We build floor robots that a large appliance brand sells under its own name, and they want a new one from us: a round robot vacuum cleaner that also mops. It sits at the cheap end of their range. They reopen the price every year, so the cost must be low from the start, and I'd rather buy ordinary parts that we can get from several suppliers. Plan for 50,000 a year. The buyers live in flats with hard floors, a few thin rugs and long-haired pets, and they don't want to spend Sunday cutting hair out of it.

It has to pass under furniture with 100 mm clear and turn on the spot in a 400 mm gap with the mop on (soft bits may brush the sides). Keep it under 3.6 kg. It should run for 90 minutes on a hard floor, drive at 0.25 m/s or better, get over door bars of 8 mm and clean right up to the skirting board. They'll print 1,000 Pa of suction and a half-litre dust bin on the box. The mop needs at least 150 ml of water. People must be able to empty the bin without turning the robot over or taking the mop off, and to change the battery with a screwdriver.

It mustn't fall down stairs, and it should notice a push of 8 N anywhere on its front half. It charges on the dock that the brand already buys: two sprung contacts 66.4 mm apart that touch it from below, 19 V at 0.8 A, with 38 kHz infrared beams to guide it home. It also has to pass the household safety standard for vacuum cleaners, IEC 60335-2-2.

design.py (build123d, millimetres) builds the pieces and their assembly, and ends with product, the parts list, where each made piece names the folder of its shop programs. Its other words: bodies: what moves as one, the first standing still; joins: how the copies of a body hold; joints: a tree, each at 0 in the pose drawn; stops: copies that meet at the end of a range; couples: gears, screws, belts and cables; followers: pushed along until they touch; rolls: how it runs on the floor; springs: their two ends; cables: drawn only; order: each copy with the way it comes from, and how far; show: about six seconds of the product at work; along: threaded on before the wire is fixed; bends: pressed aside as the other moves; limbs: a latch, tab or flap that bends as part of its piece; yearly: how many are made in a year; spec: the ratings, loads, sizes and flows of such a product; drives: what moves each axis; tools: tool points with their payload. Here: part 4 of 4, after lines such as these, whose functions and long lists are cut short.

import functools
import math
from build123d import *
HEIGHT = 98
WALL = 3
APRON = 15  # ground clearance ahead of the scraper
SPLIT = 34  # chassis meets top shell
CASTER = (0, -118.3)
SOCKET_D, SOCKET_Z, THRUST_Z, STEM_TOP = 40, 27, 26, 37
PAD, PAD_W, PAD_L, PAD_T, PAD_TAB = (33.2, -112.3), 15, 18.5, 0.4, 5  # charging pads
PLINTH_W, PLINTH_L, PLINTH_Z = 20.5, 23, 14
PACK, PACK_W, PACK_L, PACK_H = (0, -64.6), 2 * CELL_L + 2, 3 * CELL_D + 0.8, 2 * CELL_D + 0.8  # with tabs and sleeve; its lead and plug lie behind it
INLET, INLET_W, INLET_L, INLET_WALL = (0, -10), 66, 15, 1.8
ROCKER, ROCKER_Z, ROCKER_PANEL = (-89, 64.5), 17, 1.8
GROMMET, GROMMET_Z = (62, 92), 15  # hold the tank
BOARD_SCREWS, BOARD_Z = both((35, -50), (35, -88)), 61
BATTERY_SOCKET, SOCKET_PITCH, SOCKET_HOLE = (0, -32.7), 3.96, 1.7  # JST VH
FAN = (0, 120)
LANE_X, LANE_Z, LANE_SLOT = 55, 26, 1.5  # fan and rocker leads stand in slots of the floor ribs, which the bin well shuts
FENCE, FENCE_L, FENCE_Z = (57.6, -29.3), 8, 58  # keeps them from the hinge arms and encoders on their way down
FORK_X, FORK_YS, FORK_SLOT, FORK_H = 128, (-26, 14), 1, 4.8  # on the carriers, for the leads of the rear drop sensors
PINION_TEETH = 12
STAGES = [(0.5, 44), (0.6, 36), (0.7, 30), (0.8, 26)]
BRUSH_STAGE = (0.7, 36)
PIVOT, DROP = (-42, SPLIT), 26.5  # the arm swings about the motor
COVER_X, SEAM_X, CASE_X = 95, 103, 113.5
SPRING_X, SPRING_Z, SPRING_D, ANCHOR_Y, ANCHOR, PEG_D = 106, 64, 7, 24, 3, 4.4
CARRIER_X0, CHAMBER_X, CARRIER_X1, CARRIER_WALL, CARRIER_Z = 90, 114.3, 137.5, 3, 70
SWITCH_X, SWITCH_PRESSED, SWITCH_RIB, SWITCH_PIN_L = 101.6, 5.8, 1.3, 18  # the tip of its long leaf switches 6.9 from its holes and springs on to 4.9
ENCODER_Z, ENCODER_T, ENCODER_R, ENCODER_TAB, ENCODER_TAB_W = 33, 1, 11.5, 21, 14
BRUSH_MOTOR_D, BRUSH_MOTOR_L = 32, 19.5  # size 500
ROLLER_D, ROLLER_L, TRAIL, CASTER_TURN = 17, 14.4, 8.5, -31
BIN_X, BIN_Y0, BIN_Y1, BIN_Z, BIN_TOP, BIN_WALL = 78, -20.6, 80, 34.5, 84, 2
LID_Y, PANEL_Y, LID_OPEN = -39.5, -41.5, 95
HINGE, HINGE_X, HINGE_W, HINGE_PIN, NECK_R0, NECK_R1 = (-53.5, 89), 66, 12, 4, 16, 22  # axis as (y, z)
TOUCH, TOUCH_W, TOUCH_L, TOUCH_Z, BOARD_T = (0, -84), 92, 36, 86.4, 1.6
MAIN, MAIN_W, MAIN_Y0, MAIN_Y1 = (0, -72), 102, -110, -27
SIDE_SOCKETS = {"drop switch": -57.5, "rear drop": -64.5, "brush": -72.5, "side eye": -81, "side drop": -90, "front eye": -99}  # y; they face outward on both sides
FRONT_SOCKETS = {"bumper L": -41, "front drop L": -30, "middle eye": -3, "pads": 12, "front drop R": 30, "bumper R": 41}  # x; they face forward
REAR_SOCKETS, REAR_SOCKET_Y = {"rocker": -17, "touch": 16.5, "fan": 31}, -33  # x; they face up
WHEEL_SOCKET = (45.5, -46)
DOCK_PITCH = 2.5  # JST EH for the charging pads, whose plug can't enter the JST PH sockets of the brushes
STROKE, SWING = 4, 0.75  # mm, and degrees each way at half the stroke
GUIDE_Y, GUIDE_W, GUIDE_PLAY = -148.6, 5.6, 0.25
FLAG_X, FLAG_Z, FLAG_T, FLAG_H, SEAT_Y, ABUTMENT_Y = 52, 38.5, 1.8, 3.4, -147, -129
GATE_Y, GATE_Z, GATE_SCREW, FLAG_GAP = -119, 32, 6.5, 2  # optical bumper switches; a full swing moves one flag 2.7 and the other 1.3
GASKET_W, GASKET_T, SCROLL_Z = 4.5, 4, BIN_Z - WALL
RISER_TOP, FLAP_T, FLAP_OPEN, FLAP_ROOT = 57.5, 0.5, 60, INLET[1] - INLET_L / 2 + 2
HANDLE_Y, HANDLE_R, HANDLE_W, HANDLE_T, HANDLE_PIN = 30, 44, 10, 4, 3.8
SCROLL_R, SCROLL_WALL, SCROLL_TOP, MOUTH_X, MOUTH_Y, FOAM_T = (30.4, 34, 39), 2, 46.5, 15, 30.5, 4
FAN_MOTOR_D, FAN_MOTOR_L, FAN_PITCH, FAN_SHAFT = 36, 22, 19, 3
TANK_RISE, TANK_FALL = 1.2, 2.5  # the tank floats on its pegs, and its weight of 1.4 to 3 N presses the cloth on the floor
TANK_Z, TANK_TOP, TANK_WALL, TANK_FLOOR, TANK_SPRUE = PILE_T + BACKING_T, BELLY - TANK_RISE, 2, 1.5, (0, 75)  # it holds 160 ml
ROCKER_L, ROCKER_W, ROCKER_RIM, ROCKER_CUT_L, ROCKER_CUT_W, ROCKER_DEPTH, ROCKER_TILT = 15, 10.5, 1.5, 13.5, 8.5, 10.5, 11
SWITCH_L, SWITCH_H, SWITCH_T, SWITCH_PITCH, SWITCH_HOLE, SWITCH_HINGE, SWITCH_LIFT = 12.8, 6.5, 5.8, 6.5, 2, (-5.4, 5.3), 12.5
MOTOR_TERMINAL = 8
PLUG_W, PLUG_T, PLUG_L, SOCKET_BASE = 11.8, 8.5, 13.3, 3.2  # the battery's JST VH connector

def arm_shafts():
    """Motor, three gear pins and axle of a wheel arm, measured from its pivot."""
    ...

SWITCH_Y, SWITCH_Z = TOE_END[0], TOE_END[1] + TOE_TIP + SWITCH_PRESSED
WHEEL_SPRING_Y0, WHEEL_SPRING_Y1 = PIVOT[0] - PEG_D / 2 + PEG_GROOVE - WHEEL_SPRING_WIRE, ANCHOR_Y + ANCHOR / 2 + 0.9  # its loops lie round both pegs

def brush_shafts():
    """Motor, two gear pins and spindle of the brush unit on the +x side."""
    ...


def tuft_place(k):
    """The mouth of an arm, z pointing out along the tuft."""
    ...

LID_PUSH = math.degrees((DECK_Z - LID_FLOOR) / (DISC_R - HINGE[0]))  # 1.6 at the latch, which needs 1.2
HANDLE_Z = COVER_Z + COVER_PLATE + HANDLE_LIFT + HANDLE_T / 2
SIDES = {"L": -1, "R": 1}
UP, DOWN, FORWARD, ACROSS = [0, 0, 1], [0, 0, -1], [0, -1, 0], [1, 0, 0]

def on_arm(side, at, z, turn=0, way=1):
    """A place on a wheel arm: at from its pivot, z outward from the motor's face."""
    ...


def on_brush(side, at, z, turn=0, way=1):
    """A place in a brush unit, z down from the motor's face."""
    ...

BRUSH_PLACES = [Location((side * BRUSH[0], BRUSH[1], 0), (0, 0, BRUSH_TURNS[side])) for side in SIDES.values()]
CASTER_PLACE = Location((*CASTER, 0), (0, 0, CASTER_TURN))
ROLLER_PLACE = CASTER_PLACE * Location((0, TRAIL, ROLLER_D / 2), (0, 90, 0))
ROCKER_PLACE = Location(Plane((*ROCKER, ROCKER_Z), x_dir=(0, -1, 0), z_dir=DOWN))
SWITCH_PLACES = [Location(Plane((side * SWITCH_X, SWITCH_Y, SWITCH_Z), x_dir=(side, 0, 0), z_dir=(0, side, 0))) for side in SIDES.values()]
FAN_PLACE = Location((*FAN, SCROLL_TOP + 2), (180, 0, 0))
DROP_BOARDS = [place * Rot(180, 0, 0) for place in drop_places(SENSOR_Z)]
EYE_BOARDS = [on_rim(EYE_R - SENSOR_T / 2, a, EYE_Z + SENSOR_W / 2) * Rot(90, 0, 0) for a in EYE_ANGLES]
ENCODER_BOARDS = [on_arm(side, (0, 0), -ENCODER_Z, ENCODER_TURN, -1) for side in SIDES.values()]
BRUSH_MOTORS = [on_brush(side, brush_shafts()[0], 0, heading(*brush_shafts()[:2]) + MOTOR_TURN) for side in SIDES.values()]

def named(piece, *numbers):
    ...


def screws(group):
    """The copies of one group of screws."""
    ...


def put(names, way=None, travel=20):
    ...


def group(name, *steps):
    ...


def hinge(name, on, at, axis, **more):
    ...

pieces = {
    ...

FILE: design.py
    "Loop tape": {"bought": "hook and loop tape 16 wide", "material": "fabric", "finish": "white fabric", "grams": 0.3},
    "Bumper buffer": {"bought": "self-adhesive EPDM strip 7 x 1.3, cut to length", "material": "rubber EPDM", "finish": "#3a3738 rubber", "grams": 5},
    "Mop binding": {"bought": "polyester binding tape, folded and cut to length", "material": "fabric", "finish": "#8cc6f0 fabric", "grams": 1.5},
    "Tuft": {"bought": "nylon bristle bundle, 0.2 mm filaments, 64 long, root fused", "material": "PA6", "finish": "#8e34c4 plastic", "grams": 0.5},
    "Axle bush": {"bought": "sintered bronze bush 5 x 9 x 5", "material": "sintered bronze SINT-A50, oil-soaked", "finish": "bronze, brass-coloured", "grams": 1.4},
    "Gear pin": {"bought": "ISO2338 2x16"},
    "Brush pin": {"bought": "ISO2338 2x14"},
    "Switch pin": {"bought": "grooved pin ISO 8740 2 x 18", "material": "steel", "finish": "zinc steel", "grams": 0.45},
    "Caster axle": {"bought": "knurled stainless pin 3 x 24", "material": "stainless steel 303", "finish": "stainless steel", "grams": 1.3},
    "Caster clip": {"bought": "DIN6799 4"},
    "Short screw": {"bought": "TAPPING 2.2x6.5"},
    "Long screw": {"bought": "TAPPING 2.2x9.5"},
    "Body screw": {"bought": "TAPPING 2.9x9.5"},
    # The screws of motors and hubs go in with thread lock
    "Motor screw": {"bought": "ISO7045 M2.5x5"},
    "Hub screw": {"bought": "ISO7045 M2.5x6"},
}

EFFICIENCY = 0.93  # of one stage
WHEEL_GAIN = math.prod(EFFICIENCY * teeth / PINION_TEETH for _, teeth in STAGES)  # 59.6 to 1: 88 rpm and 0.3 m/s under load
BRUSH_GAIN = math.prod(EFFICIENCY * teeth / PINION_TEETH for _, teeth in [*STAGES[:2], BRUSH_STAGE])  # 33 to 1: 150 rpm under load
bodies = {
    "frame": ["Chassis-1"],
    "bumper": ["Bumper-1", "Bumper window-1", "Bumper crown-1", "Bumper buffer-1", "Bumper strip-1", *screws("strip")],
    "lid": ["Lid-1", "Lid strike-1", *named("Hinge arm", 1, 2), *named("Bin pad", 1, 2), *screws("lid")],
    "bin": ["Bin-1", "Bin cover-1", "Cover seal-1", "Handle cap-1", "Inlet flap-1", "Filter frame-1", "Filter seal-1", "Filter mesh-1", "HEPA filter-1"],
    "handle": ["Bin handle-1"],
    "tank": ["Tank-1", "Tank top-1", "Tank plug-1", *named("Wick", 1, 2), *named("Hook tape", 1, 2, 3, 4), *named("Loop tape", 1, 2, 3, 4), "Mop backing-1", "Mop pile-1", "Mop binding-1"],
    "rocker": ["Rocker-1"],
    "caster": ["Caster body-1", "Caster stem-1", "Caster clip-1", "Caster axle-1"],
    "roller": ["Caster roller-1"],
    "fan": ["Fan motor shaft-1", "Impeller-1", "Impeller shroud-1"],
}
joints = [
    {"name": "bumper", "type": "turn-slide", "on": "frame", "moves": "bumper", "at": [0, GUIDE_Y - 1.5, SPLIT - WALL / 2], "axis": [0, 1, 0], "about": UP,
     "range": {"slide": [0, STROKE], "turn": [-SWING, SWING]}, "after": {"bumper.slide": STROKE / 2}},
    {"name": "tank", "type": "slide", "on": "frame", "moves": "tank", "at": [0, GROMMET[1], GROMMET_Z], "axis": UP, "range": [-TANK_FALL, TANK_RISE], "lifted": True, "holds_by": "load"},
    hinge("lid", "frame", (0, *HINGE), (1, 0, 0), range=[-LID_PUSH, LID_OPEN], holds_by=["Lid latch-1", "Lid strike-1"]),
    {"name": "bin", "type": "slide", "on": "frame", "moves": "bin", "at": [0, HANDLE_Y, BIN_Z], "axis": UP, "range": [0, 71], "after": {"lid": LID_OPEN}, "comes_out": True, "holds_by": "hand"},
    hinge("handle", "bin", (0, HANDLE_Y, HANDLE_Z), (-1, 0, 0), range=[0, 180], after={"lid": LID_OPEN}),
    hinge("rocker", "frame", (*ROCKER, ROCKER_Z - ROCKER_RIM / 2), ROCKER_PLACE.y_axis.direction, range=[0, 2 * ROCKER_TILT], holds_by=["Power switch-1", "Rocker-1"]),
    hinge("caster", "frame", (*CASTER, THRUST_Z), UP),
    hinge("roller", "caster", ROLLER_PLACE.position, ROLLER_PLACE.z_axis.direction),
    hinge("fan", "frame", (*FAN, SCROLL_TOP), UP),
]
stops = [
    {"joint": "bumper.slide", "at": 0, "between": ["Bumper strip-1", "Chassis-1"]},
    {"joint": "bumper.slide", "at": STROKE, "between": ["Bumper-1", "Chassis-1"]},
    {"joint": "tank", "at": -TANK_FALL, "between": ["Tank top-1", "Tank grommet-1"]},
    {"joint": "tank", "at": TANK_RISE, "between": ["Tank top-1", "Chassis-1"]},
    {"joint": "lid", "at": -LID_PUSH, "between": ["Lid-1", "Top shell-1"]},
    {"joint": "lid", "at": LID_OPEN, "between": ["Hinge arm-1", "Top shell-1"]},
    {"joint": "bin", "at": 0, "between": ["Bin-1", "Top shell-1"]},
    *[{"joint": "handle", "at": at, "between": ["Bin handle-1", "Bin cover-1"]} for at in (0, 180)],
]
joins = [
    ["Lid latch-1", "Top shell-1", "snap"], ["Lid strike-1", "Lid-1", "glue"], ["Touch panel-1", "Top shell-1", "glue"],
    *[[pad, "Lid-1", "glue"] for pad in named("Bin pad", 1, 2)],
    *[[key, "Touch board-1", "glue"] for key in named("Key contact", 1, 2, 3, 4)],
    *[[pad, "Chassis-1", "stake"] for pad in named("Charging pad", 1, 2)],  # their tabs are folded over
    ["Power switch-1", "Chassis-1", "snap"],
    ["Battery socket-1", "Main board-1", "solder"], ["Battery socket-1", "Battery plug-1", "press"],  # plugged in and held by its contacts
    ["Bumper window-1", "Bumper-1", "glue"], ["Bumper crown-1", "Bumper window-1", "glue"], ["Bumper buffer-1", "Bumper-1", "glue"],
    ["Caster stem-1", "Caster body-1", "press"], ["Caster axle-1", "Caster body-1", "press"], ["Caster clip-1", "Caster stem-1", "snap"],
    ["Bin gasket-1", "Nozzle-1", "glue"], ["Bin gasket-2", "Fan base-1", "glue"], ["Duct gasket-1", "Fan base-1", "glue"], ["Exhaust foam-1", "Fan scroll-1", "glue"],
    ["Skirt-1", "Nozzle-1", "glue"], ["Inlet flap-1", "Bin-1", "glue"],
    ["Bin cover-1", "Bin-1", "snap"], ["Cover seal-1", "Bin cover-1", "glue"], ["Handle cap-1", "Bin cover-1", "weld"],
    ["HEPA filter-1", "Filter frame-1", "glue"], ["Filter seal-1", "Filter frame-1", "glue"],
    ["Impeller-1", "Fan motor shaft-1", "press"], ["Impeller shroud-1", "Impeller-1", "weld"],
    *[[grommet, "Chassis-1", "snap"] for grommet in named("Tank grommet", 1, 2)],
    ["Tank top-1", "Tank-1", "weld"], ["Tank plug-1", "Tank top-1", "press"],
    *[[wick, "Tank-1", "press"] for wick in named("Wick", 1, 2)],
    *[[tape, "Tank-1", "glue"] for tape in named("Hook tape", 1, 2, 3, 4)],
    *[[tape, "Mop backing-1", "sew"] for tape in named("Loop tape", 1, 2, 3, 4)],
    ["Mop pile-1", "Mop backing-1", "sew"], ["Mop binding-1", "Mop backing-1", "sew"],
]
couples, followers, springs, units = [], [], [], []
drives = [{"joint": "fan", "by": ["Fan motor-1", "Fan motor shaft-1"], "rated": 0.0062, "peak": 0.02, "speed": 90000}]

for k, (mark, side) in enumerate(SIDES.items(), 1):
    out, inward = [side, 0, 0], [-side, 0, 0]
    arm, wheel, brush = f"arm {mark}", f"wheel {mark}", f"brush {mark}"
    case, cover, carrier, tray, lid = (f"{name} {mark}-1" for name in ("Gear case", "Gear cover", "Carrier", "Brush case", "Brush cover"))
    pins, brush_pins, tufts = named("Gear pin", 3 * k - 2, 3 * k - 1, 3 * k), named("Brush pin", 2 * k - 1, 2 * k), named("Tuft", 3 * k - 2, 3 * k - 1, 3 * k)
    wheel_train = {f"wheel motor {mark}": f"Pinion-{k}", f"first gear {mark}": f"First gear-{k}", f"second gear {mark}": f"Second gear-{k}", f"third gear {mark}": f"Third gear-{k}", wheel: f"Axle gear-{k}"}
    brush_train = {f"brush motor {mark}": f"Pinion-{k + 2}", f"first brush gear {mark}": f"First gear-{k + 2}", f"second brush gear {mark}": f"Second gear-{k + 2}", brush: f"Brush gear-{k}"}

    bodies[arm] = [case, cover, f"Wheel motor-{k}", f"Encoder board-{k}", *pins, *named("Axle bush", k, k + 2), *screws(arm), *screws(f"wheel motor {mark}")]
    bodies |= {name: [gear] for name, gear in (wheel_train | brush_train).items()}
    bodies[f"wheel motor {mark}"] += [f"Wheel motor shaft-{k}", f"Encoder magnet-{k}"]
    bodies[wheel] += [f"Axle-{k}", f"Wheel hub-{k}", f"Tyre-{k}", f"Hub screw-{k}"]
    bodies[f"brush motor {mark}"] += [f"Brush motor shaft-{k}"]
    bodies[brush] += [f"Brush hub-{k}", f"Felt seal-{k}", *tufts, *screws(brush)]
    bodies[f"drop lever {mark}"] = [f"Drop switch lever-{k}"]

    joints.append(hinge(arm, "frame", (side * SEAM_X, *PIVOT), (-1, 0, 0), range=[0, DROP], lifted=True))
    joints += [hinge(name, arm, on_arm(side, at, 9).position, (1, 0, 0)) for name, at in zip(wheel_train, arm_shafts())]
    joints += [hinge(name, "frame", on_brush(side, at, 9).position, (0, 0, -side)) for name, at in zip(brush_train, brush_shafts())]
    joints.append(hinge(f"drop lever {mark}", "frame", (SWITCH_PLACES[k - 1] * Pos(*SWITCH_HINGE)).position, (0, -side, 0), range=[0, SWITCH_LIFT]))
    for train, stages in ((wheel_train, STAGES), (brush_train, [*STAGES[:2], BRUSH_STAGE])):
        links = list(train.items())
        couples += [{"follows": a, "drive": b, "ratio": -teeth / PINION_TEETH, "between": [pinion, gear]} for (a, pinion), (b, gear), (_, teeth) in reversed(list(zip(links, links[1:], stages)))]
    followers.append({"joint": f"drop lever {mark}", "between": [f"Drop switch lever-{k}", case], "toward": -1})
    stops += [{"joint": arm, "at": 0, "between": [case, carrier]}, {"joint": arm, "at": DROP, "between": [case, "Chassis-1"]}]
    springs += [{"copy": f"Wheel spring-{k}", "from": [arm, [side * SPRING_X, WHEEL_SPRING_Y0, SPRING_Z]], "to": ["frame", [side * SPRING_X, WHEEL_SPRING_Y1, SPRING_Z]]},
                {"copy": f"Bumper spring-{k}", "from": ["bumper", [side * FLAG_X, SEAT_Y, FLAG_Z]], "to": ["frame", [side * FLAG_X, ABUTMENT_Y, FLAG_Z]]}]
    drives += [{"joint": wheel, "by": [f"Wheel motor-{k}", f"Wheel motor shaft-{k}"], "rated": round(0.005 * WHEEL_GAIN, 2), "peak": round(0.0108 * WHEEL_GAIN, 2), "speed": 530},
               {"joint": brush, "by": [f"Brush motor-{k}", f"Brush motor shaft-{k}"], "rated": round(0.0016 * BRUSH_GAIN, 2), "peak": round(0.0075 * BRUSH_GAIN, 2), "speed": 900}]
    joins += [*[[pin, case, "press"] for pin in pins], *[[pin, tray, "press"] for pin in brush_pins], *[[pin, carrier, "press"] for pin in named("Switch pin", 2 * k - 1, 2 * k)],
              *[[tuft, f"Brush hub-{k}", "press"] for tuft in tufts],  # each is driven in with a wire anchor
              [f"Axle bush-{k}", cover, "press"], [f"Axle bush-{k + 2}", case, "press"], [f"Axle gear-{k}", f"Axle-{k}", "press"],
              [f"Tyre-{k}", f"Wheel hub-{k}", "glue"], [f"Dust patch-{k}", carrier, "glue"],
              [f"Pinion-{k}", f"Wheel motor shaft-{k}", "press"], [f"Pinion-{k + 2}", f"Brush motor shaft-{k}", "press"], [f"Encoder magnet-{k}", f"Wheel motor shaft-{k}", "press"],
              [f"Encoder board-{k}", f"Wheel motor-{k}", "solder"]]
    units += [
        group(f"motor plate {mark}", put(cover), put(f"Axle bush-{k}", out), put([f"Wheel motor-{k}", f"Wheel motor shaft-{k}"], inward), put(screws(f"wheel motor {mark}"), out),
              put(f"Pinion-{k}", out)),
        group(f"axle {mark}", put(f"Axle-{k}"), put(f"Axle gear-{k}", inward)),
        group(wheel, put(f"Wheel hub-{k}"), put(f"Tyre-{k}", out)),
        group(arm, put(case), put([*pins, f"Axle bush-{k + 2}"], inward), put(f"@axle {mark}", inward, 40), *[put(f"{gear} gear-{k}", inward) for gear in ("Third", "Second", "First")],
              put(f"@motor plate {mark}", inward), put(screws(arm), inward), put(f"Encoder board-{k}", inward), put(f"Encoder magnet-{k}", inward), put(f"@{wheel}", out, 25), put(f"Hub screw-{k}", out)),
        group(f"carrier {mark}", put(carrier), put([f"Drop switch-{k}", f"Drop switch lever-{k}"], DOWN, 45), put(named("Switch pin", 2 * k - 1, 2 * k), FORWARD, 22)),
        group(f"brush motor {mark}", put(lid), put([f"Brush motor-{k}", f"Brush motor shaft-{k}"], UP), put(screws(f"brush motor {mark}"), DOWN), put(f"Pinion-{k + 2}", DOWN)),
        group(f"brush unit {mark}", put(tray), put([*brush_pins, f"Brush gear-{k}"], UP, 30), put(f"Second gear-{k + 2}", UP), put(f"First gear-{k + 2}", UP), put(f"@brush motor {mark}", UP)),
        group(brush, put(f"Brush hub-{k}"), *[put(tuft, list((BRUSH_PLACES[k - 1] * tuft_place(n)).z_axis.direction), 12) for n, tuft in enumerate(tufts)]),
    ]

order = [
    *units,
    group("caster", put("Caster body-1"), put("Caster stem-1", UP), put("Caster roller-1", DOWN), put("Caster axle-1", list(ROLLER_PLACE.z_axis.direction), 32)),
    group("impeller", put("Impeller-1"), put("Impeller shroud-1", DOWN)),
    group("fan", put("Fan scroll-1"), put(["Fan motor-1", "Fan motor shaft-1"], UP), put(screws("fan motor"), DOWN), put("@impeller", DOWN), put("Exhaust foam-1", DOWN)),
    group("fan base", put("Fan base-1"), put("Duct gasket-1", DOWN), put("Bin gasket-2", UP)),
    group("touch board", put("Touch board-1"), put(named("Key contact", 1, 2, 3, 4), UP)),
    group("filter", put("Filter frame-1"), put("Filter mesh-1", [0, 1, 0]), put("HEPA filter-1", [0, 1, 0]), put("Filter seal-1", DOWN, 51)),
    group("bin cover", put("Bin cover-1"), put("Bin handle-1", UP), put("Handle cap-1", UP), put("Cover seal-1", DOWN)),
    group("bin", put("Bin-1"), put("Inlet flap-1", UP, 36), put("@filter", UP, 56), put("@bin cover", UP)),
    group("lid", put("Lid-1"), put([*named("Bin pad", 1, 2), "Lid strike-1"], DOWN)),
    group("top", put("Top shell-1"), put("Lid latch-1", UP), put("Touch panel-1", UP), put("@touch board", DOWN, 81), put(screws("touch"), DOWN, 81), put("@bin", UP, 71),
          put("@lid", UP), put(named("Hinge arm", 1, 2), DOWN, 81), put(screws("lid"), DOWN, 81), put(named("Hinge cap", 1, 2, 3, 4), DOWN, 71), put(screws("hinges"), DOWN, 71)),
    group("bumper", put("Bumper-1"), put("Bumper window-1", UP), put("Bumper crown-1", UP), put("Bumper buffer-1", [0, -1, 0], 170), put(named("Bumper spring", 1, 2), [0, 1, 0], 30)),
    group("cloth", put("Mop backing-1"), put("Mop pile-1", DOWN), put("Mop binding-1", DOWN), put(named("Loop tape", 1, 2, 3, 4), UP)),
    group("tank", put("Tank-1"), put(named("Wick", 1, 2), DOWN), put("Tank top-1", UP), put("Tank plug-1", UP), put(named("Hook tape", 1, 2, 3, 4), DOWN), put("@cloth", DOWN)),
    group("main board", put("Main board-1"), put("Battery socket-1", DOWN)),
    put("Chassis-1"),
    put(named("Charging pad", 1, 2), DOWN), put(named("Tank grommet", 1, 2), UP, 45), put(["Power switch-1", "Rocker-1"], DOWN, 25),
    put("@caster", DOWN, 35), put("Caster clip-1", list(-CASTER_PLACE.x_axis.direction), 8),
    put("Nozzle-1", UP, 60), put(screws("nozzle"), UP, 50), put("Bin gasket-1", UP, 40), put("Skirt-1", DOWN),
    put([*named("Sensor lens", *range(1, 7)), *named("Bumper switch", 1, 2)], UP, 45), put([*named("Sensor board", *range(1, 7)), *named("Eye board", *range(1, 6))], UP, 40), put(screws("sensors") + screws("gates"), UP, 45),
    *[put(f"@brush unit {mark}", UP, 60) for mark in SIDES], put(screws("brush units"), UP, 55),
    *[put(f"@{unit} {mark}", UP, 75) for unit in ("arm", "carrier") for mark in SIDES], put(screws("carriers"), UP, 55),
    *[{"put": [f"Wheel spring-{k}"], "path": [[-side * 4.5, 0, 0], [0, 0, 20]]} for k, side in enumerate(SIDES.values(), 1)], put(named("Dust patch", 1, 2), UP),
    put("@fan base", UP, 50), put("@fan", UP, 50), put(screws("fan"), UP, 55),
    put("@main board", UP), put(screws("board"), UP),
    put("@top", UP, 60), put(screws("shell"), DOWN, 45),
    put("@bumper", [0, -1, 0], 175), put("Bumper strip-1", DOWN, 40), put(screws("strip"), DOWN, 30),
    put("Scraper-1", DOWN), put("Clamp strip-1", DOWN), put(screws("scraper"), DOWN),
    put("Battery plug-1", DOWN, 50), put("Battery-1", DOWN, 45), put("Battery door-1", DOWN, 25), put(screws("door"), DOWN, 30),
    put(named("Felt seal", 1, 2), DOWN), *[put(f"@brush {mark}", DOWN, 25) for mark in SIDES], put(screws("brush L") + screws("brush R"), DOWN),
    put("@tank", DOWN, 25),
]


def lead(d, colours, leaves, points, arrives, rows=None, last="frame"):
    """Wires side by side from the main board through points; they leave and arrive in the given directions.
    rows gives, by the number of a point, the line in which they lie there; between such points they twist evenly."""
    points, colours = [Vector(point) for point in points], colours.split()
    chords = [(b - a).normalized() for a, b in zip(points, points[1:])]
    ways = [Vector(leaves), *[(a + b).normalized() for a, b in zip(chords, chords[1:])], Vector(arrives)]
    marks = sorted((k % len(points), Vector(row)) for k, row in (rows or {}).items())
    sides = [marks[0][1]] if rows else [Vector()] * len(points)
    for (start, _), (end, row) in zip(marks, marks[1:]):
        run = [sides[-1]]
        for way in ways[start + 1:end + 1]:
            run.append((run[-1] - way * run[-1].dot(way)).normalized())
        twist = (math.degrees(math.atan2(run[-1].cross(row).dot(ways[end]), run[-1].dot(row))) + 90) % 180 - 90
        sides += [side.rotate(Axis((0, 0, 0), way), twist * k / (end - start)) for k, (side, way) in enumerate(zip(run, ways[start:]))][1:]
    owners = ["frame"] * len(chords) + [last]
    return [{"d": d, "finish": f"{colour} plastic",
             "through": [[body, list(point + side * (d * (k - (len(colours) - 1) / 2))), list(way)] for body, point, side, way in zip(owners, points, sides, ways)]}
            for k, colour in enumerate(colours)]


def flipped(side, *points):
    return [(side * x, y, z) for x, y, z in points]


def spot(place, *at):
    return (place * Pos(*at)).position


def drop_lead(leaves, points, board, rows=()):
    return lead(0.9, "red orange yellow black", leaves, [*points, spot(board, 0, 0, -2)], board.z_axis.direction, {0: Vector(leaves).cross(Vector(UP)), **dict(rows), -1: board.y_axis.direction})


def eye_lead(leaves, points, board):
    return lead(0.9, "red orange yellow white black", leaves, [*points, spot(board, 0, 0, -2)], board.z_axis.direction, {0: Vector(leaves).cross(Vector(UP)), -1: board.x_axis.direction})


def lane(side):
    """From the rear edge of the main board down behind the fence, and on through the slots of the floor ribs."""
    x, y = LANE_X - 1.2, FENCE[1]
    return flipped(side, (x - 9, y, 74.5), (x, y, 65), (x, y, 54), (x, y, 35), (LANE_X, y + 9, LANE_Z), *[(LANE_X, at, LANE_Z) for at in (-10, -4, 50, 53)])


MOUTH_Z, PLUG_Z = BOARD_Z + BOARD_T + 1.8, BOARD_Z + BOARD_T + 3


def at_side(side, name, shift=0):
    return side * (MAIN_W / 2 - 2), SIDE_SOCKETS[name] + shift, MOUTH_Z


def at_front(name, shift=0):
    return FRONT_SOCKETS[name] + shift, MAIN_Y0 + 2, MOUTH_Z


def at_rear(name, shift=0):
    return REAR_SOCKETS[name] + shift, REAR_SOCKET_Y, PLUG_Z


# Rails
#   14.4 V: battery with its fuse and thermal cut-out, through the rocker switch, which cuts all drives; plug 10 A, rocker and its doubled wires 6 A
#     1.1 A on a hard floor (fan 0.63, wheels and brushes 0.42, logic 0.06), for nearly 2 hours; 1.45 A with the fan at full speed, for 1.5 hours; 1.9 A with every motor at its rating; 4.6 A with all stalled
#   19 V, 0.8 A: the dock, by the charging pads, their 3 A plug and a resettable fuse, to the charger, which reaches the pack through two switches in series and measures it at a shunt
#   5 V, 0.2 A: a step-down converter, fed through a diode each from the rocker and from the dock, so that the dock starts the controller on a flat pack;
#     it shuts down below 11.4 V, and the pack then gives under 0.1 mA
#   3.3 V, 0.1 A: a regulator behind it, for controller, touch board and sensors
# Loads, each on a lead with a keyed plug; the controller pulses the 12 V motors down to their rating
#   Wheel motors, 0.15 A on a hard floor, limited to 0.7 A: a DRV8870 each; five cores to the encoder board, which also bring its Hall latch to a timer input
#   Brush motors, 0.1 A on a hard floor, 0.8 A stalled: an AO3400A and a shunt each, cut off after a second above 0.4 A; two wires
#   Fan, 0.63 A at 13000 rpm on a hard floor, 0.97 A at full speed, limited to 1.5 A by its own driver, which an AO3401A switches off; four cores with supply, speed demand and tachometer
#   Six drop and five obstacle sensors: lamps pulsed by an AO3401A, receivers on steady 3.3 V and read with the lamps on and off; four cores each
#   Five 38 kHz receivers for the dock's beams, one on each obstacle sensor: an input each, by a fifth core
#   Two bumper switches, three cores each, and two wheel drop switches, two wires each: inputs with pull-ups
#   Touch board with the keys for start and stop and for full fan speed, and the remote's receiver: I2C and an input; six cores
rocker_wires = lead(1.4, "red red orange orange", UP, [at_rear("rocker"), (-28, -31.5, 75.5), *lane(-1), (-56.8, 58.5, LANE_Z), *[(x, ROCKER[1] - 2.5, LANE_Z) for x in (-64, -72, -77)]], [-1, 0, 0],
                    {0: ACROSS, 2: UP, 3: ACROSS, 5: FORWARD, 7: UP, -1: UP})
for k, wire in enumerate(rocker_wires):
    wire["through"].append(["frame", list(spot(ROCKER_PLACE, 5 * (k // 2), 0, k - ROCKER_DEPTH - 5.5)), [-1, 0, 0]])
cables = [
    # Its loop lies in the bay, behind the pack, and lets the pack come out before it is unplugged
    *lead(1.6, "red white black", DOWN, [(*BATTERY_SOCKET, BOARD_Z - SOCKET_BASE - PLUG_L + 1), (1, -32.5, 29), (-9, -31.5, 21), (-20, -30, 29), (-21, PACK[1] + PACK_L / 2 - 1, 39)], FORWARD,
          {0: ACROSS, 2: FORWARD, 3: ACROSS, -1: ACROSS}),
    *rocker_wires,
    *lead(1.2, "red black blue yellow", UP, [at_rear("fan"), *lane(1), (LANE_X, 78, LANE_Z), (52.5, 89, 34), (38, 103, 57), (26, 118, 70), spot(FAN_PLACE, MOTOR_TERMINAL + 2, 0, -FAN_MOTOR_L - 2)], [-1, 0, 0],
          {0: ACROSS, 2: ACROSS, 4: FORWARD, 6: UP, 9: UP, -1: FORWARD}),
    # Its loop lets the top shell lift far enough to unplug it
    *lead(0.8, "red blue green yellow white black", UP, [at_rear("touch"), (14, -38, 86), (6, -43, 89), (-12, -43, 89.4), (-34, -41, 89.6), (-43, -50, 89.6), (-34, -58, 89.6), (-9, -56, 89.6),
                                                         (0, TOUCH[1] + TOUCH_L / 2 - 2, TOUCH_Z + BOARD_T + 1.5)], FORWARD, {0: ACROSS, -1: ACROSS}),
    *eye_lead(FORWARD, [at_front("middle eye"), (FRONT_SOCKETS["middle eye"] / 2, -124, 59)], EYE_BOARDS[2]),
]
for k, (mark, side) in enumerate(SIDES.items()):
    out, encoder = [side, 0, 0], ENCODER_BOARDS[k]
    forks = [(FORK_X, y, CARRIER_Z + CARRIER_WALL + FORK_H / 2) for y in (FORK_YS[0] - 14, *FORK_YS, FORK_YS[1] + 4)]
    cables += [
        *lead(1, "red black orange yellow blue", UP, [*flipped(side, (*WHEEL_SOCKET, PLUG_Z), (48, -53, 73), (53, -61, 67), (56, -63, 58)), spot(encoder, ENCODER_TAB - 2, 0, ENCODER_T + 2.4)],
              -encoder.x_axis.direction, {0: FORWARD, -1: encoder.y_axis.direction}, f"arm {mark}"),
        *lead(1.4, ("red", "black")[k], FORWARD, [at_front("pads", side * DOCK_PITCH / 2), (10 + 8 * side, -120, 59), *flipped(side, (28, -122, 42), (PAD[0], PAD[1] - PAD_L / 2 + 2, PLINTH_Z + WALL + PAD_T))], DOWN),
        *lead(0.9, "red white black", FORWARD, [at_front(f"bumper {mark}"), *flipped(side, (45, -118, 57), (FLAG_X - 4, GATE_Y, GATE_Z + 10))], DOWN, {0: ACROSS, -1: ACROSS}),
        *drop_lead(FORWARD, [at_front(f"front drop {mark}"), *flipped(side, (31.5, -129, 58))], DROP_BOARDS[k]),
        *drop_lead(out, [at_side(side, "side drop"), *flipped(side, (82, -95, 65), (110, -83, 57))], DROP_BOARDS[2 + k]),
        *drop_lead(out, [at_side(side, "rear drop"), *flipped(side, (80, -72, 68), (112, -68, 76), *forks, (130.5, 24, 75.6), (139, 29, 75), (146, 33, 66), (147.5, 34.5, 52))],
                     DROP_BOARDS[4 + k], {3: UP, 6: UP}),
        *eye_lead(out, [at_side(side, "front eye"), *flipped(side, (66, -101, 59)), spot(EYE_BOARDS[2 + side], 0, 0, -10)], EYE_BOARDS[2 + side]),
        *eye_lead(out, [at_side(side, "side eye"), *flipped(side, (80, -90, 68), (108, -78, 70), (121.5, -65, 70), (121, -52, 63)), spot(EYE_BOARDS[2 + 2 * side], 0, 1.7, -7)],
                     EYE_BOARDS[2 + 2 * side]),
    ]
    for n, colour in enumerate(("red", "black")):
        cables += lead(1.2, colour, out, [at_side(side, "brush", 1 - 2 * n), spot(BRUSH_MOTORS[k], MOTOR_TERMINAL * (2 * n - 1), 0, -BRUSH_MOTOR_L - 3)], out)
        run = flipped(side, (70, -66 - n, 66), (88, -68 - n, 74), (SWITCH_X - 5 * n - 2, -61, 77.5), (SWITCH_X - 5.08 * n, SWITCH_Y - 1, 74))
        cables += lead(1, "green", out, [at_side(side, "drop switch", 0.6 - 1.2 * n), *run, spot(SWITCH_PLACES[k], -5.08 * n, -4.8, 0)], DOWN)

product = {
    "name": "Robot vacuum cleaner with mop",
    "yearly": 50000,
    "pieces": pieces,
    "bodies": bodies,
    "joins": joins,
    "joints": joints,
    "stops": stops,
    "couples": couples,
    "followers": followers,
    "limbs": [{"name": "flap", "of": "Inlet flap-1", "box": [[-INLET_W / 2, FLAP_ROOT, RISER_TOP - 1], [INLET_W / 2, 0, RISER_TOP + 1]], "at": [0, FLAP_ROOT, RISER_TOP], "axis": ACROSS, "range": [0, FLAP_OPEN]}],
    "bends": [[pad, "Bin cover-1"] for pad in named("Bin pad", 1, 2)],
    "springs": springs,
    "drives": drives,
    "cables": cables,
    "rolls": {"along": [0, -1, 0], "wheels": [["wheel L", "Tyre-1"], ["wheel R", "Tyre-2"]]},
    "tools": [{"on": "Bin-1", "at": [0, 15, BIN_Z + BIN_WALL], "payload_kg": 0.15}, {"on": "Tank-1", "at": [0, 105, TANK_Z + TANK_FLOOR], "payload_kg": 0.16}],
    "order": order,
    "show": [
        {"move": {"roll": 300, "brush L": 900, "brush R": 900, "fan": 2500, "caster": -CASTER_TURN, "roller": 2000}, "seconds": 2, "steady": True},
        {"move": {"bumper.slide": STROKE / 2, "bumper.turn": SWING}, "seconds": 0.2},
        {"move": {"bumper.slide": STROKE, "bumper.turn": 0}, "seconds": 0.2},
        {"move": {"roll": 150, "bumper.slide": 0, "brush L": 1440, "brush R": 1440, "fan": 4000, "caster": 180 - CASTER_TURN}, "seconds": 1.2, "steady": True},
        {"move": {"lid": LID_OPEN}, "seconds": 1},
        {"move": {"handle": 90}, "seconds": 0.5},
        {"move": {"bin": 71}, "seconds": 1},
    ],
    "spec": {"size": [None, None, HEIGHT], "grams": 3300, "volts": 14.4, "watts": 21, "run_hours": 1.5,
             "flows": [{"of": "air", "bar": 0.01, "in": [*INLET, APRON + 2], "out": [(SCROLL_R[2] + MOUTH_X) / 2, FAN[1] + MOUTH_Y - FOAM_T - 2, SCROLL_Z + 7], "open": {"flap": FLAP_OPEN}}]},
}
